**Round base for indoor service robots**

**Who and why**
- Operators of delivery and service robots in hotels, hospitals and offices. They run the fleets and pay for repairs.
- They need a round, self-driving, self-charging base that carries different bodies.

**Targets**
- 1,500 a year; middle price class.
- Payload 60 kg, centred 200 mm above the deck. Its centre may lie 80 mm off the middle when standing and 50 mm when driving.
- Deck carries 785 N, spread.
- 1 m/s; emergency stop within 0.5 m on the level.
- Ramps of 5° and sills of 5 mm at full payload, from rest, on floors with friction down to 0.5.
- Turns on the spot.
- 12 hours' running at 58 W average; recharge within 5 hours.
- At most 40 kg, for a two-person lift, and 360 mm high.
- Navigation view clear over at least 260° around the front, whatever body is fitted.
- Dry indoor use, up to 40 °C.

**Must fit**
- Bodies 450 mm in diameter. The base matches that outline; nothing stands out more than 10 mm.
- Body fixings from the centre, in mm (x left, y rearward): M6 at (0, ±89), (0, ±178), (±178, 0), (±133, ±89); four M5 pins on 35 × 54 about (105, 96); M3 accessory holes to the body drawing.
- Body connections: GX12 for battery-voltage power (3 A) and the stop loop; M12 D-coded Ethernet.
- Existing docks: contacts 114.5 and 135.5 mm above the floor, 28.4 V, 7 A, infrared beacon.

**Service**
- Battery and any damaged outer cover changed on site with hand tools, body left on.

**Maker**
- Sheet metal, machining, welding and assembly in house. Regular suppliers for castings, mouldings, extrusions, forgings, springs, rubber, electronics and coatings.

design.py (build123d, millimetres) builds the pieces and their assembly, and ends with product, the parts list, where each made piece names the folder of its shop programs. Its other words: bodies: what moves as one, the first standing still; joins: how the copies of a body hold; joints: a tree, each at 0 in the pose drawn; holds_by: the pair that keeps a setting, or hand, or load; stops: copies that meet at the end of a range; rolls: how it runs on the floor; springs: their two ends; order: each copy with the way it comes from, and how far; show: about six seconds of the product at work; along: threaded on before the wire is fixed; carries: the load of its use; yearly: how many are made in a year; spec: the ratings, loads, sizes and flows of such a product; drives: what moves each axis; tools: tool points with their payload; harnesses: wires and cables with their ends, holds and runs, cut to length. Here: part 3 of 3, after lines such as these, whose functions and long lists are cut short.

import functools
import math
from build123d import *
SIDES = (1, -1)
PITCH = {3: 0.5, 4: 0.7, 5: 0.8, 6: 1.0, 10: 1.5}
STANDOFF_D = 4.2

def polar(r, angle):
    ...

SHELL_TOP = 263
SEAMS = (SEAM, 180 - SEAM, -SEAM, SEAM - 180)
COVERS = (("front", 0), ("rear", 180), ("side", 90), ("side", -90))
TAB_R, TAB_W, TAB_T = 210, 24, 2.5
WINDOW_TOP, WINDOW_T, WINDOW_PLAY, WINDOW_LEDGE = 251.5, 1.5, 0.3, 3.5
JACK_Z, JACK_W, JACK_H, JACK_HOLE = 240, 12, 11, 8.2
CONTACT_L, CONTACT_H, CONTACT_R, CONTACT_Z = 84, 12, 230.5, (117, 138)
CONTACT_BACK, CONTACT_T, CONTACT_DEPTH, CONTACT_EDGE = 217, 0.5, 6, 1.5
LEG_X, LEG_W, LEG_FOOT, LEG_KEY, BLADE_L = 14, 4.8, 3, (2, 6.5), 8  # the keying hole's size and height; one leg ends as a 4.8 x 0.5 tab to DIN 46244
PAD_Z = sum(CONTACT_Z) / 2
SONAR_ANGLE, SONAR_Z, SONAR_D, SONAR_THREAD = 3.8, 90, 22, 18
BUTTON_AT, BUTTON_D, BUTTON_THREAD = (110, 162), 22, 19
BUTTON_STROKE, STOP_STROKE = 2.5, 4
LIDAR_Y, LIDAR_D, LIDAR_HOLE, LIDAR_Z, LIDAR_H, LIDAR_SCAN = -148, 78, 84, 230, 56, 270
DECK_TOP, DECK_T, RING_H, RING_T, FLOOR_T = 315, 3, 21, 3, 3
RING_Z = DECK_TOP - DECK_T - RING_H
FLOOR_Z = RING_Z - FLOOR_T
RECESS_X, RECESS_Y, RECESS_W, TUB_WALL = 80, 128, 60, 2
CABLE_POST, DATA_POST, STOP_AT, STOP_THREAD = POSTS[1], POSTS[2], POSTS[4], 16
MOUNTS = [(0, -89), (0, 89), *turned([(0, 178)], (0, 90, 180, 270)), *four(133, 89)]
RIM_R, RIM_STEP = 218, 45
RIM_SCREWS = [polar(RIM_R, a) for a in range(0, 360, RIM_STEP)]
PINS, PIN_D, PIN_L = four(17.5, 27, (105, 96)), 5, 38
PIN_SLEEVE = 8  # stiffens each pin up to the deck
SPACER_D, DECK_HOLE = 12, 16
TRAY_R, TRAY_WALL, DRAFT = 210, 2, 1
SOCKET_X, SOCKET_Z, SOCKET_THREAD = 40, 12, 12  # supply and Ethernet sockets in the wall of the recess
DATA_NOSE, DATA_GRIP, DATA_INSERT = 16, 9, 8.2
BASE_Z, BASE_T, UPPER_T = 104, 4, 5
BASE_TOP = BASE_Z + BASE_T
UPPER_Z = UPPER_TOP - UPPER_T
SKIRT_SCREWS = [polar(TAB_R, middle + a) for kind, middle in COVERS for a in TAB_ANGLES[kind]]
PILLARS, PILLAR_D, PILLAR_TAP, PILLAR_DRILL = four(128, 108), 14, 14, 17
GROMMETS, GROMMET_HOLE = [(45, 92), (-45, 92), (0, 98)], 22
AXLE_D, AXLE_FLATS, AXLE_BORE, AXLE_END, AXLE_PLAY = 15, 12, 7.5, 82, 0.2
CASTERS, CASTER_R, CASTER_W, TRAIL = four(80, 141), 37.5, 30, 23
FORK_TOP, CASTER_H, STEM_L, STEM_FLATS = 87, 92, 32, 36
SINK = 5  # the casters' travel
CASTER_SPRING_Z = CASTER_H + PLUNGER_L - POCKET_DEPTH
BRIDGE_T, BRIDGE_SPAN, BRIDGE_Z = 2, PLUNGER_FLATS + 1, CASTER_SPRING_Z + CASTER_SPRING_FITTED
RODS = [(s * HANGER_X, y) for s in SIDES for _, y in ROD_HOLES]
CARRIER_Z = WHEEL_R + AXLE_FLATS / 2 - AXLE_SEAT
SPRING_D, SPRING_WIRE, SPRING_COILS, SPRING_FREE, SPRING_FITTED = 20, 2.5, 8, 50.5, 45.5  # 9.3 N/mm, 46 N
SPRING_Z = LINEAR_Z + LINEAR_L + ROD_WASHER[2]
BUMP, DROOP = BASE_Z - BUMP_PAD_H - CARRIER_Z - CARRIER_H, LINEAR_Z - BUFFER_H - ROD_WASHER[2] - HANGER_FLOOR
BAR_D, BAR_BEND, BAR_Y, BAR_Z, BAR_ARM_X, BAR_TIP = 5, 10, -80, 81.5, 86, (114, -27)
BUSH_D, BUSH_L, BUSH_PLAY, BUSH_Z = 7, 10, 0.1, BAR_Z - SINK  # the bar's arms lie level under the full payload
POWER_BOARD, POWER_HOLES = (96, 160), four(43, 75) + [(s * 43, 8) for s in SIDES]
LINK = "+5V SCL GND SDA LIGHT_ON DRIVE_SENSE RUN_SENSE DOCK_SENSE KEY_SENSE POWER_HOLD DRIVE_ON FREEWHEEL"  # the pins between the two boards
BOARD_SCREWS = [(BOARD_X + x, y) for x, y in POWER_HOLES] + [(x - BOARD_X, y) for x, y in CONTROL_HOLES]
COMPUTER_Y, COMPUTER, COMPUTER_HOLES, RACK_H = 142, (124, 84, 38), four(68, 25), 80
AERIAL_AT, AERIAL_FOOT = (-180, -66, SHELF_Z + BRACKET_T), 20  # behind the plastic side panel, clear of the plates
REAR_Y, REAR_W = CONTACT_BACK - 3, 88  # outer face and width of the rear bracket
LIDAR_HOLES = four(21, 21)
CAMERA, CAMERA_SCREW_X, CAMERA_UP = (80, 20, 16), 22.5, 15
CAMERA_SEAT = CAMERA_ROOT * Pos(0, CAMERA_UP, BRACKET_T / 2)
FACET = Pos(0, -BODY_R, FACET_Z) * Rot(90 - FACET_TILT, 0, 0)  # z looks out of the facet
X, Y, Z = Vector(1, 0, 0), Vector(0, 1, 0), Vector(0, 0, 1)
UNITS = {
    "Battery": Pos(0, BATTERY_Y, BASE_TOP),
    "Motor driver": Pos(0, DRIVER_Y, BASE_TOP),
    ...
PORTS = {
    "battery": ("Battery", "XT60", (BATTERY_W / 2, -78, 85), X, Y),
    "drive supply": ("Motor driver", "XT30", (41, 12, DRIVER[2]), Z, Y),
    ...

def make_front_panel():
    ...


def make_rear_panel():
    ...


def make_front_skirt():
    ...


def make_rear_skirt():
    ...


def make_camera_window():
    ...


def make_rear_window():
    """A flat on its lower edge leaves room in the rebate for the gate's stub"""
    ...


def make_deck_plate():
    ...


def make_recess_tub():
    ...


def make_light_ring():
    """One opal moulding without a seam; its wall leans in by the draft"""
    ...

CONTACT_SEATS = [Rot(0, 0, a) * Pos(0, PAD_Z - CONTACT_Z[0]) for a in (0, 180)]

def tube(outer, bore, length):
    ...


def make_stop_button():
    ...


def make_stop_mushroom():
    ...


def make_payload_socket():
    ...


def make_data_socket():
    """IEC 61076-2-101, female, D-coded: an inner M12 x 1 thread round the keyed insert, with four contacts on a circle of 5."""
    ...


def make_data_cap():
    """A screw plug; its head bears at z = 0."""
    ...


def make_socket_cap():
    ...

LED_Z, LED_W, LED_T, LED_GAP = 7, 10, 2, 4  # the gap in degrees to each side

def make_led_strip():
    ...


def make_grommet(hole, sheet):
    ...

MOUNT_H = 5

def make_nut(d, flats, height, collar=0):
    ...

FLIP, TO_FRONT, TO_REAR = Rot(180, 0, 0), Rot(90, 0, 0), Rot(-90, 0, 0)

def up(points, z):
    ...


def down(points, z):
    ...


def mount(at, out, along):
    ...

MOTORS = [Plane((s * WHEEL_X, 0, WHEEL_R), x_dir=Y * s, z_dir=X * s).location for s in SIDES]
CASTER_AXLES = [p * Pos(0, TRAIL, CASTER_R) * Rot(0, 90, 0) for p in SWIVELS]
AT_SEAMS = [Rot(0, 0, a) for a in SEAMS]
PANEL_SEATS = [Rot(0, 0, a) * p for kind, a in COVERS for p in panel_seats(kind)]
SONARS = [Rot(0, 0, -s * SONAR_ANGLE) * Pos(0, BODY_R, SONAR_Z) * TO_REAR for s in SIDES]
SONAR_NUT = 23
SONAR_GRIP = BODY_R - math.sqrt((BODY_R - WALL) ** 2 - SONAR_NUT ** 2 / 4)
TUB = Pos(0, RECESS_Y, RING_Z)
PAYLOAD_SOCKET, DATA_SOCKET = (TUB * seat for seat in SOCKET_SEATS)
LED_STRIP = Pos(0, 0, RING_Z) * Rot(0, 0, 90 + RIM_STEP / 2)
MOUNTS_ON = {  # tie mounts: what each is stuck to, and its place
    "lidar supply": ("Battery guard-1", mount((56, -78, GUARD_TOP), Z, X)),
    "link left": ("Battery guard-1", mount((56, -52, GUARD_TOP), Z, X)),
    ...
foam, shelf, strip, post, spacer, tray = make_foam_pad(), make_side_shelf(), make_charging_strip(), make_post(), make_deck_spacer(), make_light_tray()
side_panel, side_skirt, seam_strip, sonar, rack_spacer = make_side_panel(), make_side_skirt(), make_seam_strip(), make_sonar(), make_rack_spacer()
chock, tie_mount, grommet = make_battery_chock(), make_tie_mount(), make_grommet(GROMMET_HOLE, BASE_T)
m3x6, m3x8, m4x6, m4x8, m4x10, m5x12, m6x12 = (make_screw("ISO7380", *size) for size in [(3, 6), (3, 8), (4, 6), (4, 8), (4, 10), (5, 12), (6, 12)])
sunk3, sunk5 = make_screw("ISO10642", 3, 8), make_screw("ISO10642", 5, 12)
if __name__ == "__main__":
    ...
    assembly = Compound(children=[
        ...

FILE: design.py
        *[p * tube(PIN_SLEEVE, PIN_D, RING_H + DECK_T) for p in up(PINS, RING_Z)],  # Pin sleeve
        *[p * tube(STANDOFF_D, 3, FLOOR_T + RING_H) for p in up(RIM_SCREWS, FLOOR_Z)],  # Rim standoff
        *[p * make_grommet(DECK_HOLE, FLOOR_T) for p in up([CABLE_POST, DATA_POST], FLOOR_Z)],  # Deck grommet
        *[p * spacer for p in up(MOUNTS, RING_Z)],  # Deck spacer
        TUB * make_recess_tub(),  # Recess tub-1
        Pos(*STOP_AT, RING_Z + TUB_WALL) * make_stop_button(),  # Stop button-1
        Pos(*STOP_AT, RING_Z + TUB_WALL) * make_stop_mushroom(),  # Stop mushroom-1
        Pos(*STOP_AT, RING_Z) * FLIP * tube(20, STOP_THREAD, 4),  # Stop button nut-1
        PAYLOAD_SOCKET * make_payload_socket(),  # Payload socket-1
        DATA_SOCKET * make_data_socket(),  # Data socket-1
        *[p * Pos(0, 0, -TUB_WALL - 0.03) * FLIP * make_nut(SOCKET_THREAD, 14, 2.5) for p in (PAYLOAD_SOCKET, DATA_SOCKET)],  # Payload socket nut
        PAYLOAD_SOCKET * Pos(0, 0, 3) * make_socket_cap(),  # Loop cap-1
        DATA_SOCKET * Pos(0, 0, DATA_NOSE) * make_data_cap(),  # Data cap-1
        *[LED_STRIP * Rot(0, 0, a) * tray for a in range(0, 360, 2 * RIM_STEP)],  # Light tray
        LED_STRIP * make_led_strip(),  # LED strip-1
        Pos(0, 0, RING_Z) * make_light_ring(),  # Light ring-1
        Pos(0, 0, DECK_TOP - DECK_T) * make_deck_plate(),  # Deck plate-1
        *[p * sunk3 for p in up(RIM_SCREWS, DECK_TOP)],  # Rim screw
        Location() * make_front_panel(),  # Front panel-1
        FACET * Pos(0, 0, -WINDOW_T) * make_camera_window(),  # Camera window-1
        Rot(0, 0, 180) * make_rear_panel(),  # Rear panel-1
        Rot(0, 0, 180) * make_rear_window(),  # Rear window-1
        *[Rot(0, 0, s * 90) * side_panel for s in SIDES],  # Side panel
        *[p * m4x10 for p in PANEL_SEATS],  # Panel screw
        Location() * make_front_skirt(),  # Front skirt-1
        Rot(0, 0, 180) * make_rear_skirt(),  # Rear skirt-1
        *[Rot(0, 0, s * 90) * side_skirt for s in SIDES],  # Side skirt
        *[p * m4x8 for p in down(SKIRT_SCREWS, BASE_Z - TAB_T)],  # Skirt screw
        *[p * sonar for p in SONARS],  # Sonar
        *[p * Pos(0, 0, -SONAR_GRIP) * FLIP * tube(SONAR_NUT, SONAR_THREAD, 4) for p in SONARS],  # Sonar nut
        *[p * seam_strip for p in AT_SEAMS],  # Seam strip
        *[p * tie_mount for _, p in MOUNTS_ON.values()],  # Tie mount
    ])


# ---------------------------------------------------------------- the product

def n(piece, first, last=None):
    """The copies first to last; with one number, the first so many."""
    return [f"{piece}-{k}" for k in (range(first, last + 1) if last else range(1, first + 1))]


def xyz(v):
    return [round(c, 3) for c in (v.position if isinstance(v, Location) else Vector(v))]


def put(copies, way=Z, travel=40):
    return {"put": [copies] if isinstance(copies, str) else copies, "from": xyz(way), "travel": travel}


def group(name, first, *steps):
    return {"group": name, "steps": [{"put": [first]}, *steps]}


def thread(male, d, z0, z1, pitch=None, at=(0, 0)):
    return {"male": male, "d": d, "pitch": pitch or PITCH[d], "from": [*at, z0], "to": [*at, z1]}


def unit(name, finish, grams, material, *threads):
    return {"bought": name, "finish": finish, "grams": grams, "material": material, **({"threads": list(threads)} if threads else {})}


def ties_on(copy, way):
    return [f"Tie mount-{k + 1}" for k, (host, p) in enumerate(MOUNTS_ON.values()) if host == copy and p.z_axis.direction.dot(way) > 0.9]


STEEL, SPRING_STEEL, SHEET, ALU = "mild steel S235", "spring steel", "steel DC01", "aluminium 6061-T6"
WHITE, GREY, DARK, BLACK, ZINC = "#f2f2f2 plastic", "#8a9498 plastic", "#2a2a2b plastic", "black paint", "zinc steel"
MADE = {
    "Base plate": (STEEL, BLACK), "Upper plate": (ALU, "aluminium"), "Upright": (STEEL, ZINC), "Pillar": (ALU, "aluminium"),
    "Suspension bracket": (STEEL, BLACK), "Guide rod": ("hardened shaft steel", "steel"), "Wheel carrier": (ALU, BLACK),
    "Axle clamp": (STEEL, ZINC), "Wheel spring": (SPRING_STEEL, "blackened steel"), "Roll bar": (SPRING_STEEL, "blackened steel"), "Caster seat": (ALU, "aluminium"),
    "Battery guard": (SHEET, ZINC), "Battery chock": ("acetal (POM)", "white plastic"), "Foam pad": ("foam", "black foam"), "Side shelf": (SHEET, ZINC), "Computer shelf": (SHEET, ZINC),
    "Rear bracket": (SHEET, ZINC), "Sensor bracket": (SHEET, BLACK), "Contact carrier": ("ABS V0", DARK), "Charging strip": ("brass C260", "gold"),
    "Power board": ("FR4", "green plastic"), "Control board": ("FR4", "green plastic"), "Dock board": ("FR4", "green plastic"),
    "Shoulder cover": ("ABS", DARK), "Post": (ALU, BLACK), "Deck floor": (STEEL, BLACK), "Deck spacer": (ALU, "aluminium"),
    "Deck plate": (ALU, "#454546 paint"), "Recess tub": ("ABS", DARK), "Light tray": ("ABS", WHITE), "Light ring": ("PC", "#aef6fc plastic"),
    "Front panel": ("ABS", WHITE), "Rear panel": ("ABS", WHITE), "Side panel": ("ABS", WHITE), "Seam strip": ("ABS", WHITE),
    "Front skirt": ("ABS", GREY), "Rear skirt": ("ABS", GREY), "Side skirt": ("ABS", GREY),
    "Camera window": ("acrylic", "#48484a plastic"), "Rear window": ("PC", "#48484a plastic"), "Dock baffle": ("ABS", DARK),
    "Bar block": ("acetal (POM)", "black plastic"), "Deck beam": (STEEL, ZINC),
    "Caster plunger": ("steel C45", "nickel"), "Caster spring": (SPRING_STEEL, "blackened steel"), "Caster bridge": (SHEET, ZINC),
}
STANDARD = {  # screws without a lock nut are bought with a locking patch
    "Bump pad": "FOOT 12x3", "Bracket bolt": "ISO4762 M6x16",
    "Seat screw": "ISO4762 M5x50", "Rod screw": "ISO7380 M6x10", "Rod washer": "ISO7089 M12", "Flange screw": "ISO4762 M4x12", "Block screw": "ISO4762 M4x35",
    "Bracket nut": "CLINCH M6", "Guard screw": "ISO7380 M4x10", "Guard nut": "CLINCH M4", "Board standoff": "STANDOFF M3x12", "Board screw": "ISO7380 M3x6",
    "Rack screw": "ISO7380 M4x8", "Clinch nut M4": "CLINCH M4", "Clinch nut M5": "CLINCH M5", "Foot screw": "ISO7380 M4x10", "Carrier screw": "ISO7380 M3x8",
    "Dock standoff": "STANDOFF M3x8", "Frame screw": "ISO7380 M5x12", "Plate screw": "ISO10642 M5x12",
    "Router stud": "STUD M3x10", "Router nut": "ISO10511 M3", "Clinch nut M3": "CLINCH M3", "Head washer": "ISO7089 M4", "Head screw": "ISO7380 M4x8",
    "Sensor screw": "ISO7380 M4x6", "Camera screw": "ISO7380 M3x6", "Lidar screw": "ISO7380 M3x8", "Spacer stud": "STUD M6x10",
    "Rim standoff": "STANDOFF M3x24", "Chock screw": "ISO7380 M4x16", "Beam stud": "STUD M5x15", "Beam nut": "ISO7040 M5",
    "Panel screw": "ISO7380 M4x10", "Skirt screw": "ISO7380 M4x8",  # driven to 0.3 N m, which is 13 MPa on the ABS
}
BLACKENED = {"Hanger screw": "ISO7380 M6x12",
             "Clamp screw": "ISO4762 M5x16",  # driven crosswise to 2.5 N m; the gap between axle clamp and carrier stays open
             "Shoulder screw": "ISO7380 M3x8", "Rim screw": "ISO10642 M3x8", "Post screw": "ISO10642 M4x35", "Deck pin": "STUD M5x38"}
MOTOR = "servo hub motor 5.5 inch 24 V 150 W, 5 N m, with 1024-line encoder"
CASTER = "swivel castor 75 mm, ball races, M10 stem, 50 kg"
SWITCH, STOP = "momentary push-button switch 19 mm 36 V 3 A", "emergency stop switch 16 mm, latching, two normally closed contacts, 30 V 3 A, IP65 with panel seal"
SOCKET_THREADS = thread(True, SOCKET_THREAD, -10, 0, 1), thread(True, SOCKET_THREAD, 3, 12, 1)
BOUGHT = {
    "Motor stator": unit(MOTOR, "steel", 1280, "steel"), "Motor encoder": unit(MOTOR, "green plastic", 20, "FR4"),
    "Motor rotor": unit(MOTOR, "#3a3a3b paint", 950, "steel"), "Motor cover": unit(MOTOR, "#3a3a3b paint", 100, "aluminium"),
    "Motor magnets": unit(MOTOR, "steel", 165, "steel"), "Motor bearing": unit(MOTOR, "steel", 30, "steel"), "Tyre": unit(MOTOR, "black rubber", 175, "rubber"),
    "Caster stem": unit(CASTER, ZINC, 110, "steel", thread(True, 10, CASTER_H + 1, CASTER_H + STEM_L)),
    "Caster fork": unit(CASTER, DARK, 120, "PA6-GF30"), "Caster wheel": unit(CASTER, DARK, 145, "PA6"),
    "Dowel": unit("slotted spring pin ISO 8752 4 x 8", "blackened steel", 0.5, "steel"),
    "Pin sleeve": unit("round threaded spacer M5, 8 x 24", "blackened steel", 6, "steel", thread(False, PIN_D, 0, RING_H + DECK_T)),
    "Linear bearing": unit("flanged linear ball bearing LMH12LUU", "steel", 105, "steel"),
    "Spring collar": unit("slit clamp collar 12 x 28 x 11 with its M4 screw", "blackened steel", 40, "steel"),
    "Bar bush": unit("plain polymer bush 5 x 7 x 10", DARK, 0.3, "acetal (POM)"),
    "Seat bush": unit("plain polymer bush 16 x 18 x 15", DARK, 1.1, "acetal (POM)"),
    "Droop buffer": unit("rubber buffer ring 20 x 13 for a 12 mm rod", "black rubber", 3, "rubber"),
    "Caster buffer": unit("rubber buffer ring 30 x 7 for a 16 mm rod", "black rubber", 4, "rubber"),
    "Battery": unit("LiFePO4 battery pack 25.6 V 27 Ah with BMS protection and thermistor", "#2f5fa8 plastic", 6500, "ABS"),
    "Motor driver": unit("two-channel servo driver 24 V 2 x 15 A, CAN, with brake chopper and wired quick-stop input", "aluminium", 330, "aluminium"),
    "Computer": unit("fanless navigation computer 12 V 15 W", "#3a3a3b paint", 520, "aluminium"),
    "Router": unit("Wi-Fi router 12 V 3 W with three LAN ports and an aerial socket", "grey plastic", 120, "ABS"),
    "Aerial": unit("Wi-Fi stub aerial 2.4 and 5 GHz, with self-adhesive foot and lead", "black plastic", 10, "ABS"),
    "Lidar": unit("2D lidar 270 degrees 25 m, Ethernet, 12 V 4 W", "black plastic", 260, "aluminium", *[thread(False, 3, 0, 8, at=q) for q in LIDAR_HOLES]),
    "Depth camera": unit("depth camera USB 5 V 2 W", "black plastic", 50, "aluminium", *[thread(False, 3, 0, 6, at=(s * CAMERA_SCREW_X, 0)) for s in SIDES]),
    "Sonar": unit("ultrasonic sensor M18 5 V 0.1 W", "#e4e4e4 plastic", 12, "ABS", thread(True, SONAR_THREAD, -22, 0, 1)),
    "Sonar nut": unit("ring nut M18x1", DARK, 1, "PA6", thread(False, SONAR_THREAD, 0, 4, 1)),
    "Power button": unit(SWITCH, "stainless steel", 21, "steel", thread(True, BUTTON_THREAD, -16, 0, 1)), "Power plunger": unit(SWITCH, "stainless steel", 4, "steel"),
    "Power button nut": unit("panel nut M19x1", "steel", 3, "brass", thread(False, BUTTON_THREAD, 0, 3, 1)),
    "Stop button": unit(STOP, DARK, 10, "PA6", thread(True, STOP_THREAD, -12, 0, 1)), "Stop mushroom": unit(STOP, "#c8202a plastic", 8, "PA6"),
    "Stop button nut": unit("ring nut M16x1", DARK, 1, "PA6", thread(False, STOP_THREAD, 0, 4, 1)),
    "Charge socket": unit("panel DC socket 5.5 x 2.5, 30 V 5 A", "#b8b8b8 plastic", 5, "brass", thread(True, 8, -10, 0, 0.75)),
    "Charge socket nut": unit("panel nut M8x0.75", "steel", 0.6, "brass", thread(False, 8, 0, 2, 0.75)),
    "Payload socket": unit("panel socket GX12 with M12x1 thread, 4 female contacts, 60 V 4 A, with panel seal", "blackened steel", 14, "brass", *SOCKET_THREADS),
    "Data socket": unit("Ethernet panel socket M12x1, female, D-coded, IP67 with panel seal", "blackened steel", 16, "brass",
                        SOCKET_THREADS[0], thread(False, SOCKET_THREAD, DATA_NOSE - DATA_GRIP - 1, DATA_NOSE, 1)),
    "Data cap": unit("screw plug M12x1 for a female socket", DARK, 2, "PA6", thread(True, SOCKET_THREAD, -DATA_GRIP, 0, 1)),
    "Payload socket nut": unit("panel nut M12x1", "steel", 1, "brass", thread(False, SOCKET_THREAD, 0, 2.5, 1)),
    "Loop cap": unit("GX12 cap that bridges pins 2 and 4", DARK, 4, "PA6", thread(False, SOCKET_THREAD, 0, 10, 1)),
    "LED strip": unit("LED strip, cyan, 12 V 6 W, self-adhesive", "#aef6fc plastic", 35, "PET"),
    "Rack spacer": unit("hexagon spacer M4x80, female at both ends", "aluminium", 12, "aluminium", thread(False, 4, 0, 10), thread(False, 4, RACK_H - 10, RACK_H)),
    "Grommet": unit("grommet for a 22 mm hole", "black rubber", 2, "rubber"), "Deck grommet": unit("grommet for a 16 mm hole", "black rubber", 1, "rubber"),
    "Plate grommet": unit("grommet for a 16 mm hole in 5 mm plate", "black rubber", 1, "rubber"),
    "Tie mount": unit("self-adhesive cable tie mount 16 x 16", "white plastic", 0.6, "PA6"),
}

DRIVE_SIDES = ("left", "right")
CORNERS = ("left front", "left rear", "right front", "right rear")


def motor_parts(k):
    return [f"{part}-{k}" for part in ("Motor rotor", "Motor cover", "Motor magnets", "Tyre")] + n("Motor bearing", 2 * k - 1, 2 * k)


def caster_steps(k):
    """The seat's screws draw the bridge down on the spring; the caster then screws in from below."""
    return [group(f"seat {k}", f"Caster seat-{k}", put(f"Seat bush-{k + 4}"), put(f"Seat bush-{k}", -Z)), put(f"@seat {k}"),
            put(f"Caster plunger-{k}", Z, 80), put(f"Caster spring-{k}"), put(f"Caster bridge-{k}"), put(n("Seat screw", 2 * k - 1, 2 * k), Z, 80),
            put(f"Caster buffer-{k}", -Z), put([f"Caster {part}-{k}" for part in ("stem", "fork", "wheel")], -Z)]


def module_steps(k, side):
    """A wheel on its carrier, in its hanger, with the springs set: it is built on the bench."""
    two, fours = (2 * k - 1, 2 * k), (4 * k - 3, 4 * k)
    return [group(f"{side} carrier", f"Wheel carrier-{k}", put(f"Bar bush-{k}", X * -SIDES[k - 1]), put(n("Linear bearing", *two), -Z, 60), put(n("Flange screw", *fours), -Z),
                  put([f"Motor stator-{k}", f"Motor encoder-{k}", *motor_parts(k)], -Z, 120), put(f"Axle clamp-{k}", -Z, 80), put(n("Clamp screw", *fours), -Z, 80)),
            group(f"{side} module", f"Suspension bracket-{k}", put(n("Guide rod", *two), Z, 80), put(n("Hanger screw", *two), -Z), put(n("Rod washer", *two), Z, 150),
                  put(n("Droop buffer", *two), Z, 150), put(f"@{side} carrier", Z, 180), put(n("Rod washer", 2 * k + 3, 2 * k + 4), Z, 80),
                  put(n("Wheel spring", *two), Z, 80), put(n("Spring collar", *two)))]


SHELF_STANDOFFS = [n("Board standoff", len(POWER_HOLES)), n("Board standoff", len(POWER_HOLES) + 1, len(BOARD_SCREWS))]


def shelf_steps(k, side):
    bolts = (4 * k - 3, 4 * k)
    return [group(f"{side} shelf", f"Side shelf-{k}", put(n("Bracket nut", *bolts), Z, 10), put(SHELF_STANDOFFS[k - 1], -Z, 20)),
            put(f"@{side} shelf", Z, 80), put(n("Bracket bolt", *bolts), -Z), put(n("Rod screw", 2 * k - 1, 2 * k))]


def upright_steps(k):
    return [group(f"upright {k}", f"Upright-{k}", put(n("Clinch nut M5", 2 * k - 1, 2 * k), Z, 10), put(n("Clinch nut M5", 2 * k + 7, 2 * k + 8), -Z, 10),
                  put(n("Clinch nut M4", 4 * k + 3, 4 * k + 6), polar(-1, SEAMS[k - 1]))), put(f"@upright {k}"), put(n("Frame screw", 2 * k - 1, 2 * k), -Z)]


def panel_steps(k, copy):
    return [put(copy, polar(1, COVERS[k][1]), 120), *[put(n("Panel screw", i + 1, i + 2), PANEL_SEATS[i].z_axis.direction) for i in (4 * k, 4 * k + 2)]]


def socket_steps(k, socket, cap, seat):
    out = seat.z_axis.direction
    return [put(socket, out, 15), put(f"Payload socket nut-{k}", -out), put(cap, out, 15)]


DECK_STUDS = n("Spacer stud", 10) + n("Beam stud", 8) + n("Deck pin", 4) + n("Rim standoff", 8)
ORDER = [
    {"put": ["Base plate-1"]}, put(n("Dowel", 4) + ties_on("Base plate-1", Z)), put(n("Grommet", 3)), put(n("Bump pad", 4) + ties_on("Base plate-1", -Z), -Z),
    *[step for k in range(1, 5) for step in caster_steps(k)], put(ties_on("Caster seat-4", -Y), -Y),
    *module_steps(1, "left"), *module_steps(2, "right"), group("axle", "Roll bar-1", put("@left module", X, 100), put("@right module", -X, 100)),
    put("@axle", -Z, 200), *shelf_steps(1, "left"), *shelf_steps(2, "right"),
    {"put": n("Bar block", 2), "path": [xyz(Y * 15), xyz(Z * -120)]}, put(n("Block screw", 4), -Z),
    put(["Power board-1", "Control board-1", "Aerial-1", *ties_on("Side shelf-2", Z)]), put(n("Board screw", 10)),
    put("Motor driver-1", Z, 90), put(n("Rack screw", 4)), put(ties_on("Motor driver-1", -Y), -Y),
    put("Battery chock-1"), put(n("Chock screw", 2)), put("Battery-1", -Y, 300), put("Battery chock-2", -Y), put(n("Chock screw", 3, 4)),
    group("guard", "Battery guard-1", put(n("Guard nut", 4), Z, 120), put(n("Router stud", 4), -Z, 120), put(n("Foam pad", 2), -Z, 120),
          *[put(ties_on("Battery guard-1", way), way) for way in (Z, -X, Y)]),
    put("@guard", Z, 130), put(n("Guard screw", 4), -Z), put("Router-1"), put(n("Router nut", 4)),
    {"group": "contacts", "steps": [{"put": n("Charging strip", 2)}, put("Contact carrier-1", -Y)]},  # moulded over them
    group("rear bracket", "Rear bracket-1", put(n("Clinch nut M4", 5, 6), Z, 10), put(n("Clinch nut M3", 2), -Y), put(n("Dock standoff", 4), Y),
          put("@contacts", Y), put(n("Carrier screw", 2), Y),
          put("Dock baffle-1", -Y), put("Dock board-1", -Y), put(n("Board screw", 11, 14), -Y), put("Charge socket-1", Y), put("Charge socket nut-1", -Y)),
    put("@rear bracket", Y, 50), put(n("Foot screw", 2), -Z),
    put(n("Pillar", 4), Z, 120), put(n("Frame screw", 9, 12), -Z), put(n("Rack spacer", 4), Z, 120), put(n("Foot screw", 3, 6), -Z),
    group("computer shelf", "Computer shelf-1", put(n("Clinch nut M4", 4) + ties_on("Computer shelf-1", -Z), -Z)),
    put("@computer shelf", Z, 80), put(n("Rack screw", 5, 8)), put("Computer-1", Z, 80), put(ties_on("Computer-1", Z)), put(n("Rack screw", 9, 12)),
    *[step for k in range(1, 5) for step in upright_steps(k)],
    group("sensors", "Sensor bracket-1", put("Depth camera-1", CAMERA_SEAT.z_axis.direction),
          put(n("Camera screw", 2), -CAMERA_SEAT.z_axis.direction, 15), put("Lidar-1"), put(n("Lidar screw", 4), -Z), put(ties_on("Sensor bracket-1", -X), -X)),
    group("upper plate", "Upper plate-1", put(n("Plate grommet", 2)), put("@sensors", -Z, 50), put(n("Sensor screw", 4), -Z), put(ties_on("Upper plate-1", -Z), -Z)),
    put("@upper plate", Z, 50), put(n("Plate screw", 12)),
    *[step for k in (1, 2) for step in (group(f"head screw {k}", f"Head screw-{k}", put(f"Head washer-{k}")), put(f"@head screw {k}", -Z, 180))],  # the washers are captive
    put("Shoulder cover-1"), put(n("Shoulder screw", 4)), put(["Power button-1", "Power plunger-1"]), put("Power button nut-1", -Z, 25), put(n("Post", 5)),
    group("recess", "Recess tub-1", *socket_steps(1, "Payload socket-1", "Loop cap-1", PAYLOAD_SOCKET), *socket_steps(2, "Data socket-1", "Data cap-1", DATA_SOCKET),
          put(["Stop button-1", "Stop mushroom-1"], Z, 60), put("Stop button nut-1", -Z)),
    group("deck floor", "Deck floor-1", put(DECK_STUDS, -Z), put(n("Deck grommet", 2)), put(n("Deck spacer", 10) + n("Pin sleeve", 4) + ties_on("Deck floor-1", Z))),
    put("@deck floor"), put(n("Post screw", 15), Z, 80), put("Deck beam-1"), put(n("Beam nut", 8)), put("@recess"),
    put(n("Light tray", 4)), put("LED strip-1"),  # the strip is wound onto the trays
    put("Light ring-1"), put("Deck plate-1"), put(n("Rim screw", 8)),
    group("front panel", "Front panel-1", put("Camera window-1", -Y)), group("rear panel", "Rear panel-1", put("Rear window-1", Y)),
    *[step for k, copy in enumerate(["@front panel", "@rear panel", "Side panel-1", "Side panel-2"]) for step in panel_steps(k, copy)],
    group("rear skirt", "Rear skirt-1", *[put(f"{part}-{k + 1}", p.z_axis.direction * s) for k, p in enumerate(SONARS) for part, s in (("Sonar", 1), ("Sonar nut", -1))]),
    put("Front skirt-1", -Y, 120), put(n("Skirt screw", 4), -Z, 12), put("@rear skirt", Y, 120), put(n("Skirt screw", 5, 8), -Z, 12),
    put("Side skirt-1", X, 80), put(n("Skirt screw", 9, 10), -Z), put("Side skirt-2", -X, 80), put(n("Skirt screw", 11, 12), -Z),
    *[put(f"Seam strip-{k + 1}", polar(1, a)) for k, a in enumerate(SEAMS)],
]

PRESSED = {"Base plate-1": n("Dowel", 4), "Computer shelf-1": n("Clinch nut M4", 4),
           **{f"Side shelf-{k}": SHELF_STANDOFFS[k - 1] + n("Bracket nut", 4 * k - 3, 4 * k) for k in (1, 2)},
           "Rear bracket-1": n("Clinch nut M4", 5, 6) + n("Clinch nut M3", 2) + n("Dock standoff", 4), "Battery guard-1": n("Guard nut", 4) + n("Router stud", 4),
           "Deck floor-1": DECK_STUDS,
           **{f"Upright-{k}": n("Clinch nut M4", 4 * k + 3, 4 * k + 6) + n("Clinch nut M5", 2 * k - 1, 2 * k) + n("Clinch nut M5", 2 * k + 7, 2 * k + 8) for k in range(1, 5)}}


# Rails
#   VBAT  25.6 V, 15 A fuse: the battery, by "Battery", through a shunt whose monitor counts its charge. It is charged at 28.4 V through a 10 A fuse,
#         also when off or flat, by "Dock" (7 A) or "Socket" (4 A). Each has an ideal diode and a bleeder, so the bare strips are dead off the dock.
#   VSYS  25.6 V behind the main relay; 3 A of it, fused, go to the payload socket by "Deck". "Power button" closes the relay and the controller holds it.
#         At the next long press, at low charge or on finding the stop relay welded, the controller shuts the computer down and then lets go.
#   VDRV  25.6 V, 10 A behind the stop relay, precharged, and read back for a welded contact: the motor driver, by "Drive supply"
#         The stop loop runs through the controller's switch and the payload socket, then by "Stop" through the button's two contacts. One feeds the driver's
#         quick-stop input by "Drive stop", which brakes without the control board (0.8 s from 1 m/s); the other feeds the stop relay, which falls about 1 s later.
#         Whenever VDRV is gone, two relays fall and short the phases by the brake branches of "Left motor" and "Right motor". This brakes, but does not park.
#         For wheeling the robot away, the controller lifts the short at a double press of the power button; on a dead robot the two brake plugs are pulled.
#   +12V  3 A, with a resettable fuse for each branch: "Computer supply" 2.6 A; "Lidar supply", "Router supply" and the LED strip by "Deck" 1.1 A each
#   +5V   0.5 A resettable fuse: the control board by "Link", and from it "Sonars" behind 0.1 A of their own; its 3.3 V feed "Dock receiver"
#   The driver feeds and brakes each motor and reads its encoder by "Left motor" and "Right motor", and takes its orders by "CAN".
#   The computer talks to the control board by "Serial", feeds the camera by "Camera", and reaches the lidar, the payload ("Payload network")
#   and the aerial ("Aerial") through the router.

def port(name, **more):
    owner, plug, at, out, row = PORTS[name]
    mouth = UNITS[owner] * mount(at, out, row)
    return {"on": f"{owner}-1", "by": plug, "at": xyz(mouth), "out": xyz(mouth.z_axis.direction), "row": xyz(mouth.x_axis.direction), **more}


def board(name, ref, **more):
    return {"board": f"{name} board-1", "ref": ref, **more}


def end(copy, by, at, out, **more):
    return {"on": copy, "by": by, "at": xyz(at), "out": xyz(out), **more}


def tie(name, d=3):
    place = MOUNTS_ON[name][1]
    return {"tie": f"Tie mount-{list(MOUNTS_ON).index(name) + 1}", "at": xyz(place * Pos(0, 0, MOUNT_H + d / 2 + 0.2)), "along": xyz(place.x_axis.direction)}


def pillar_tie(k, angle, z, d=3):
    return {"tie": f"Pillar-{k}", "at": xyz(Vector(*PILLARS[k - 1], z) + Vector(polar((PILLAR_D + d) / 2 + 0.2, angle))), "along": [0, 0, 1]}


def lead(name, after, a, b, via, wires=(), cable=None, cover=None):
    """A harness from a to b; via lists its free lengths, points and ties in turn; wires take the pins in turn."""
    holds = {f"t{k}": step for k, step in enumerate(via) if isinstance(step, dict)}
    run = ["a", *[f"t{k}" if isinstance(step, dict) else step for k, step in enumerate(via)], "b"]
    return {"name": name, "after": after, "ends": {"a": a, "b": b}, "holds": holds, "runs": [{"via": run, "cover": cover} if cover else run],
            "wires": [[net, f"a.{k}", f"b.{k}", size, amps] for k, (net, size, amps) in enumerate(wires, 1)],
            "cables": [{**cable, "from": "a", "to": "b"}] if cable else []}


def pair(plus, size, amps, minus="GND"):
    return [(plus, f"{size} red", amps), (minus, f"{size} black", amps)]


def signals(nets, size="AWG26", amps=0.2):
    colours = iter(["yellow", "green", "blue", "white", "orange", "brown", "violet", "grey", "pink", "white-blue"])
    return [(net, f"{size} " + ("black" if net == "GND" else "red" if net[0] == "+" else next(colours)), amps if net[0] in "+G" else 0.01) for net in nets.split()]

def motor_harness(k, side):
    s = SIDES[k - 1]
    x, y = GROMMETS[k - 1]
    phases = [[f"{net}_{side[0].upper()}", f"motor.{pin}", f"phases.{pin}", f"AWG18 silicone {colour}", 7] for pin, (net, colour) in enumerate(zip("UVW", ("yellow", "green", "blue")), 1)]
    sensing = [[f"{side} {net}", f"motor.{pin + 3}", f"encoder.{pin}", size, amps] for pin, (net, size, amps) in enumerate(signals("+5V GND A B HU HV HW", "AWG28 silicone"), 1)]
    shorting = [[net, socket, f"brake.{pin}", size.replace("AWG18", "AWG20"), 4] for pin, (net, _, socket, size, _) in enumerate(phases, 1)]
    ties = {"across": tie("right brake", 4)} if s < 0 else {}
    return {"name": f"{side.title()} motor", "after": "@computer shelf",
            "ends": {"motor": end(f"Motor stator-{k}", "lead", MOTORS[k - 1] * Pos(0, 0, -AXLE_END), -s * X, pitch=0.5), "brake": board("Power", f"J{12 + k}", keyed="length"),
                     "phases": port(f"{side} phases", keyed="length", after="Motor driver-1"), "encoder": port(f"{side} encoder", keyed="length", after="Motor driver-1")},
            "holds": {"tie": tie(f"{side} motor", 7), "fork": {"at": [x, y + 2, 150], "along": [0, 0, 1]}, "shelf": tie("brakes", 7), **ties},
            "runs": [{"via": ["motor", 100, "tie", 90, [x, y, BASE_Z], "fork"], "cover": "braid"}, ["fork", 45, "phases"], ["fork", 50, "encoder"],
                     ["phases", *([65, "across", 95] if ties else [70]), "shelf"],
                     {"via": ["shelf", 125 if ties else 95, "brake"], "cover": "braid"}],  # sleeved round the computer shelf's edge
            "wires": phases + sensing + shorting}


EARLY, LATE = "Rack screw-12", "@upper plate"  # with the computer in and the top still open; with the upper plate on
PATCH = {"kind": "Cat6 slim patch cable", "d": 3.8}
SONAR_NETS = [signals(f"+5V_SONAR TRIG_{side} ECHO_{side} GND", amps=0.02) for side in "LR"]
LED_END = LED_STRIP * Rot(0, 0, LED_GAP) * Pos(0, -TRAY_R - LED_T / 2, LED_Z + LED_W / 2)
BLADES = [Pos(0, REAR_Y, PAD_Z) * TO_REAR * p * Pos(LEG_X, (CONTACT_T - CONTACT_H) / 2, -1.5) for p in CONTACT_SEATS]
HARNESSES = [  # like plugs on the power board have housings and headers of different colours
    motor_harness(1, "left"), motor_harness(2, "right"),
    lead("Battery", EARLY, port("battery"), board("Power", "J1"), [110], pair("BAT", "AWG14 silicone", 14)[::-1]),
    lead("Drive supply", "@guard", board("Power", "J2"), port("drive supply"), [110, tie("drive", 6), 125, [58, 92, 176]], pair("VDRV", "AWG16 silicone", 10)[::-1]),
    lead("Drive stop", "@guard", board("Power", "J12", keyed="colour"), port("drive stop"), [100, tie("drive", 6), 135, [30, 92, 176]], pair("ENABLE", "AWG24", 0.02)),
    lead("CAN", "Pillar-4", board("Control", "J2"), port("drive bus"), [105, pillar_tie(4, 90, 185), 70, tie("bus", 2), 100, [-55, 125, 160]], signals("CANH CANL GND"), cover="twisted"),
    lead("Link", EARLY, board("Power", "J11"), board("Control", "J1"), [75, tie("link left", 5), 120, tie("link right", 5), 85],
         signals(LINK), cover="braid"),
    lead("Computer supply", EARLY, board("Power", "J5", keyed="colour"), port("computer supply"), [120], pair("+12V_PC", "AWG20", 1.5)),
    lead("Router supply", EARLY, board("Power", "J9", keyed="colour"), port("router supply"), [65], pair("+12V_ROUTER", "AWG24", 0.3)),
    lead("Serial", EARLY, board("Control", "J3"), port("computer serial"), [95, tie("serial", 2), 45], signals("TX>RX RX>TX GND"), cover="twisted"),
    lead("Network", EARLY, port("router computer"), port("computer network"), [150], cable=PATCH),
    lead("Dock receiver", EARLY, board("Dock", "J1"), board("Control", "J5"), [100, tie("receiver"), 95, pillar_tie(4, 250, 205), 110], signals("+3V3 IR_L IR_M IR_R GND")),
    {"name": "Dock", "after": "Pillar-2",
     "ends": {"board": board("Power", "J3", keyed="colour"),
              **{name: end(f"Charging strip-{k + 1}", "spade 4.8", BLADES[k], -Y, row=[1, 0, 0], keyed="colour", after="Carrier screw-2") for k, name in enumerate(("minus", "plus"))}},
     "holds": {"pillar": pillar_tie(2, 135, 170, 6), "floor": tie("dock", 6)},
     "runs": [["board", 115, "pillar", 140, "floor"], ["floor", 70, "minus"], ["floor", 98, "plus"]],
     "wires": [["DOCK", "board.1", "plus.1", "AWG16 silicone red", 7], ["GND", "board.2", "minus.1", "AWG16 silicone black", 7]]},
    lead("Socket", EARLY, end("Charge socket-1", "solder", (0, REAR_Y - 10, JACK_Z), -Y, row=[0, 0, 1], pitch=4, after="Charge socket nut-1"), board("Power", "J4", keyed="colour"),
         [70, tie("jack", 5), 120, pillar_tie(2, 135, 236, 5), 95], pair("JACK", "AWG18 silicone", 4)),
    lead("Lidar supply", LATE, end("Lidar-1", "lead", (8, LIDAR_Y + LIDAR_D / 2 + 2, LIDAR_Z + 11), Y), board("Power", "J8", keyed="colour"),
         [70, tie("lidar supply"), 80], pair("+12V_LIDAR", "AWG24", 0.4)),
    lead("Lidar network", LATE, end("Lidar-1", "lead", (-8, LIDAR_Y + LIDAR_D / 2 + 2, LIDAR_Z + 11), Y), port("router lidar"),
         [65, tie("lidar network", 4), 110], cable=PATCH),
    lead("Payload network", EARLY, port("router payload"), end("Data socket-1", "JST GH 4", DATA_SOCKET * Pos(0, 0, -10), -DATA_SOCKET.z_axis.direction, row=xyz(DATA_SOCKET.x_axis.direction)),
         [135, [*DATA_POST, UPPER_Z], [*DATA_POST, FLOOR_Z], {**tie("data", 4), "after": "@recess"}, 44], cable=PATCH),
    lead("Aerial", EARLY, end("Aerial-1", "lead", Vector(AERIAL_AT) + (AERIAL_FOOT / 2, 0, 4), X), port("router aerial"), [47, tie("aerial", 2), 92, tie("link right", 5), 42], cable={"kind": "coax RG178", "d": 1.8}),
    lead("Camera", LATE, port("camera", exit=[0, 1, 0]), port("computer usb"),
         [62, tie("camera", 3.5), 90, tie("usb front", 3.5), 80, tie("usb rear", 3.5), 110, tie("usb top", 3.5), 95], cable={"kind": "USB cable", "d": 3.5, "amps": 0.5}),
    lead("Power button", "Power button nut-1", end("Power button-1", "lead", (*BUTTON_AT, SHELL_TOP - 28), -Z), board("Power", "J6", keyed="colour"),
         [85, pillar_tie(2, 90, 222), 70], pair("KEY", "AWG24", 0.1, "KEY_ON")),
    lead("Stop", EARLY, end("Stop button-1", "JST PH 4", (*STOP_AT, RING_Z + TUB_WALL - 26), -Z, row=[1, 0, 0]), board("Power", "J7"),
         [120, tie("stop", 4), 60, tie("stop left", 4), 95], pair("LOOP", "AWG24", 0.1, "RUN") + [("LOOP", "AWG24 orange", 0.02), ("ENABLE", "AWG24 white", 0.02)]),
    {"name": "Deck", "after": "LED strip-1",
     "ends": {"board": board("Power", "J10", fitted_in_place=True), "socket": end("Payload socket-1", "lead", PAYLOAD_SOCKET * Pos(0, 0, -10), -Y),
              "light": end("LED strip-1", "lead", LED_END, -LED_END.x_axis.direction, row=[0, 0, 1])},
     "holds": {"fork": {"at": [*CABLE_POST, FLOOR_Z], "along": [0, 0, 1]}, "deck": tie("deck"), "rim": tie("light")},
     "runs": [["board", 100, "fork"], ["fork", 60, "deck", 46, "socket"], ["fork", 90, "rim", 85, xyz(LED_STRIP * Pos(0, 8 - TRAY_R, LED_Z + LED_W / 2)), "light"]],
     "wires": [["VPAY", "board.1", "socket.1", "AWG22 brown", 2], ["STOP", "board.2", "socket.2", "AWG22 white", 0.1], ["GND", "board.3", "socket.3", "AWG22 blue", 2],
               ["LOOP", "board.4", "socket.4", "AWG22 black", 0.1], ["+12V_LIGHT", "board.5", "light.1", "AWG24 red", 0.5], ["LIGHT", "board.6", "light.2", "AWG24 black", 0.5]]},
    {"name": "Sonars", "after": EARLY,
     "ends": {"board": board("Control", "J4", fitted_in_place=True),
              **{side: end(f"Sonar-{k + 1}", "JST PH 4", p * Pos(0, 0, -22), -p.z_axis.direction, row=[1, 0, 0], after="Skirt screw-5", keyed="colour")
                 for k, (side, p) in enumerate(zip(DRIVE_SIDES, SONARS))}},
     "holds": {"top": tie("sonar top", 4), "riser": tie("sonar riser", 4), "under": tie("sonar", 4)},
     "runs": [{"via": ["board", 105, "top", 125, "riser", 65, [*GROMMETS[2], BASE_Z], "under"], "cover": "braid"}, ["under", 70, "left"], ["under", 70, "right"]],
     "wires": [[net, f"board.{4 * k + pin}", f"{side}.{pin}", size, amps] for k, side in enumerate(DRIVE_SIDES) for pin, (net, size, amps) in enumerate(SONAR_NETS[k], 1)]},
]

product = {
    "name": "Round autonomous robot chassis",
    "yearly": 1500,
    "pieces": {
        **{name: {"folder": name.lower().replace(" ", "_"), "material": material, "finish": finish} for name, (material, finish) in MADE.items()},
        **{name: {"bought": size} for name, size in STANDARD.items()},
        **{name: {"bought": size, "finish": "blackened steel"} for name, size in BLACKENED.items()},
        **BOUGHT,
    },
    "bodies": {
        "frame": ["Base plate-1"],
        **{f"{side} carrier": [f"{part}-{k}" for part in ("Wheel carrier", "Bar bush", "Axle clamp", "Motor stator", "Motor encoder")]
           + n("Linear bearing", 2 * k - 1, 2 * k) + n("Rod washer", 2 * k + 3, 2 * k + 4)
           + n("Flange screw", 4 * k - 3, 4 * k) + n("Clamp screw", 4 * k - 3, 4 * k) for k, side in enumerate(DRIVE_SIDES, 1)},
        **{f"{side} wheel": motor_parts(k) for k, side in enumerate(DRIVE_SIDES, 1)},
        **{f"{corner} plunger": [f"Caster {part}-{k}" for part in ("plunger", "buffer", "stem")] for k, corner in enumerate(CORNERS, 1)},
        **{f"{corner} fork": [f"Caster fork-{k}"] for k, corner in enumerate(CORNERS, 1)},
        **{f"{corner} caster": [f"Caster wheel-{k}"] for k, corner in enumerate(CORNERS, 1)},
        "plunger": ["Power plunger-1"], "mushroom": ["Stop mushroom-1"],
    },
    "joins": [
        *[[copy, host, "press"] for host, copies in PRESSED.items() for copy in copies],  # all but the spring pins are clinched: the sheet flows into an undercut
        *[[f"Tie mount-{k}", host, "glue"] for k, (host, _) in enumerate(MOUNTS_ON.values(), 1)],  # mounts, pads, aerial and LED strip are self-adhesive
        *[[copy, "Base plate-1", "glue"] for copy in n("Bump pad", 4)],
        *[[copy, "Battery guard-1", "glue"] for copy in n("Foam pad", 2)],
        *[["LED strip-1", copy, "glue"] for copy in n("Light tray", 4)],
        *[[f"Spring collar-{k}", f"Guide rod-{k}", "clamp"] for k in range(1, 5)],
        *[[f"Bar bush-{k}", f"Wheel carrier-{k}", "press"] for k in (1, 2)],
        *[[f"Seat bush-{k + upper}", f"Caster seat-{k}", "press"] for k in range(1, 5) for upper in (0, 4)],
        *[[f"Seam strip-{k}", f"Upright-{k}", "snap"] for k in range(1, 5)],
        *[["Contact carrier-1", copy, "overmould"] for copy in n("Charging strip", 2)],
        ["Camera window-1", "Front panel-1", "glue"], ["Rear window-1", "Rear panel-1", "glue"], ["Aerial-1", "Side shelf-2", "glue"],
    ],
    "joints": [
        *[{"name": f"{side} suspension", "type": "slide", "on": "frame", "moves": f"{side} carrier", "at": [*at, CARRIER_Z], "axis": [0, 0, 1], "range": [-DROOP, BUMP],
           "holds_by": "load"} for side, at in zip(DRIVE_SIDES, RODS[::2])],
        *[{"name": f"{side} drive", "type": "hinge", "on": f"{side} carrier", "moves": f"{side} wheel", "at": xyz(p), "axis": [1, 0, 0]} for side, p in zip(DRIVE_SIDES, MOTORS)],
        *[{"name": f"{corner} suspension", "type": "slide", "on": "frame", "moves": f"{corner} plunger", "at": [*at, BASE_TOP], "axis": [0, 0, 1], "range": [0, SINK],
           "holds_by": "load"} for corner, at in zip(CORNERS, CASTERS)],
        *[{"name": f"{corner} swivel", "type": "hinge", "on": f"{corner} plunger", "moves": f"{corner} fork", "at": [*at, FORK_TOP], "axis": [0, 0, 1]} for corner, at in zip(CORNERS, CASTERS)],
        *[{"name": f"{corner} roll", "type": "hinge", "on": f"{corner} fork", "moves": f"{corner} caster", "at": xyz(p), "axis": [1, 0, 0]} for corner, p in zip(CORNERS, CASTER_AXLES)],
        {"name": "power button", "type": "slide", "on": "frame", "moves": "plunger", "at": [*BUTTON_AT, SHELL_TOP], "axis": [0, 0, -1], "range": [0, BUTTON_STROKE]},
        {"name": "stop button", "type": "slide", "on": "frame", "moves": "mushroom", "at": [*STOP_AT, RING_Z], "axis": [0, 0, -1], "range": [0, STOP_STROKE],
         "holds_by": ["Stop mushroom-1", "Stop button-1"]},
    ],
    "stops": [stop for k, side in enumerate(DRIVE_SIDES, 1) for stop in (
        {"joint": f"{side} suspension", "at": BUMP, "between": [f"Wheel carrier-{k}", f"Bump pad-{2 * k}"]},
        {"joint": f"{side} suspension", "at": -DROOP, "between": [f"Linear bearing-{2 * k}", f"Droop buffer-{2 * k}"]})]
    + [stop for k, corner in enumerate(CORNERS, 1) for stop in (
        {"joint": f"{corner} suspension", "at": 0, "between": [f"Caster plunger-{k}", f"Caster seat-{k}"]},
        {"joint": f"{corner} suspension", "at": SINK, "between": [f"Caster buffer-{k}", "Base plate-1"]})],
    "springs": [*[{"copy": f"Wheel spring-{k + 1}", "from": ["frame", [*at, SPRING_Z + SPRING_FITTED]], "to": [f"{DRIVE_SIDES[k // 2]} carrier", [*at, SPRING_Z]]} for k, at in enumerate(RODS)],
                *[{"copy": f"Caster spring-{k + 1}", "from": ["frame", [*at, BRIDGE_Z]], "to": [f"{CORNERS[k]} plunger", [*at, CASTER_SPRING_Z]]} for k, at in enumerate(CASTERS)],
                {"copy": "Roll bar-1", "from": ["left carrier", [*BAR_TIP, BUSH_Z]], "to": ["right carrier", [-BAR_TIP[0], BAR_TIP[1], BUSH_Z]]}],
    "drives": [{"joint": f"{side} drive", "by": [f"Motor stator-{k}", f"Motor rotor-{k}"], "rated": 5, "peak": 9, "speed": 820, "brake": False} for k, side in enumerate(DRIVE_SIDES, 1)],
    "rolls": {"along": [0, -1, 0], "wheels": [[f"{side} drive", f"Tyre-{k}"] for k, side in enumerate(DRIVE_SIDES, 1)]
              + [[f"{corner} roll", f"Caster wheel-{k}"] for k, corner in enumerate(CORNERS, 1)]},
    "tools": [{"on": "Deck plate-1", "at": [0, 0, DECK_TOP], "payload_kg": 60}],
    "carries": [{"on": ["Deck plate-1"], "newtons": 785}],
    "spec": {"size": [450, 456, 326], "grams": 34000, "volts": 25.6, "watts": 58, "run_hours": 12},
    "harnesses": HARNESSES,
    "order": ORDER,
    "show": [
        {"move": {"power button": BUTTON_STROKE}, "seconds": 0.2},
        {"light": True, "seconds": 0.3},
        {"move": {"power button": 0}, "seconds": 0.2},
        {"move": {"roll": 100, "left front swivel": 180, "right front swivel": -180}, "seconds": 0.8},
        {"move": {"roll": 620}, "seconds": 1.8},
        {"move": {"roll": 520, "left front swivel": 0, "right front swivel": 0, "left rear swivel": -180, "right rear swivel": 180}, "seconds": 0.8},
        {"move": {"roll": 0}, "seconds": 2},
    ],
}
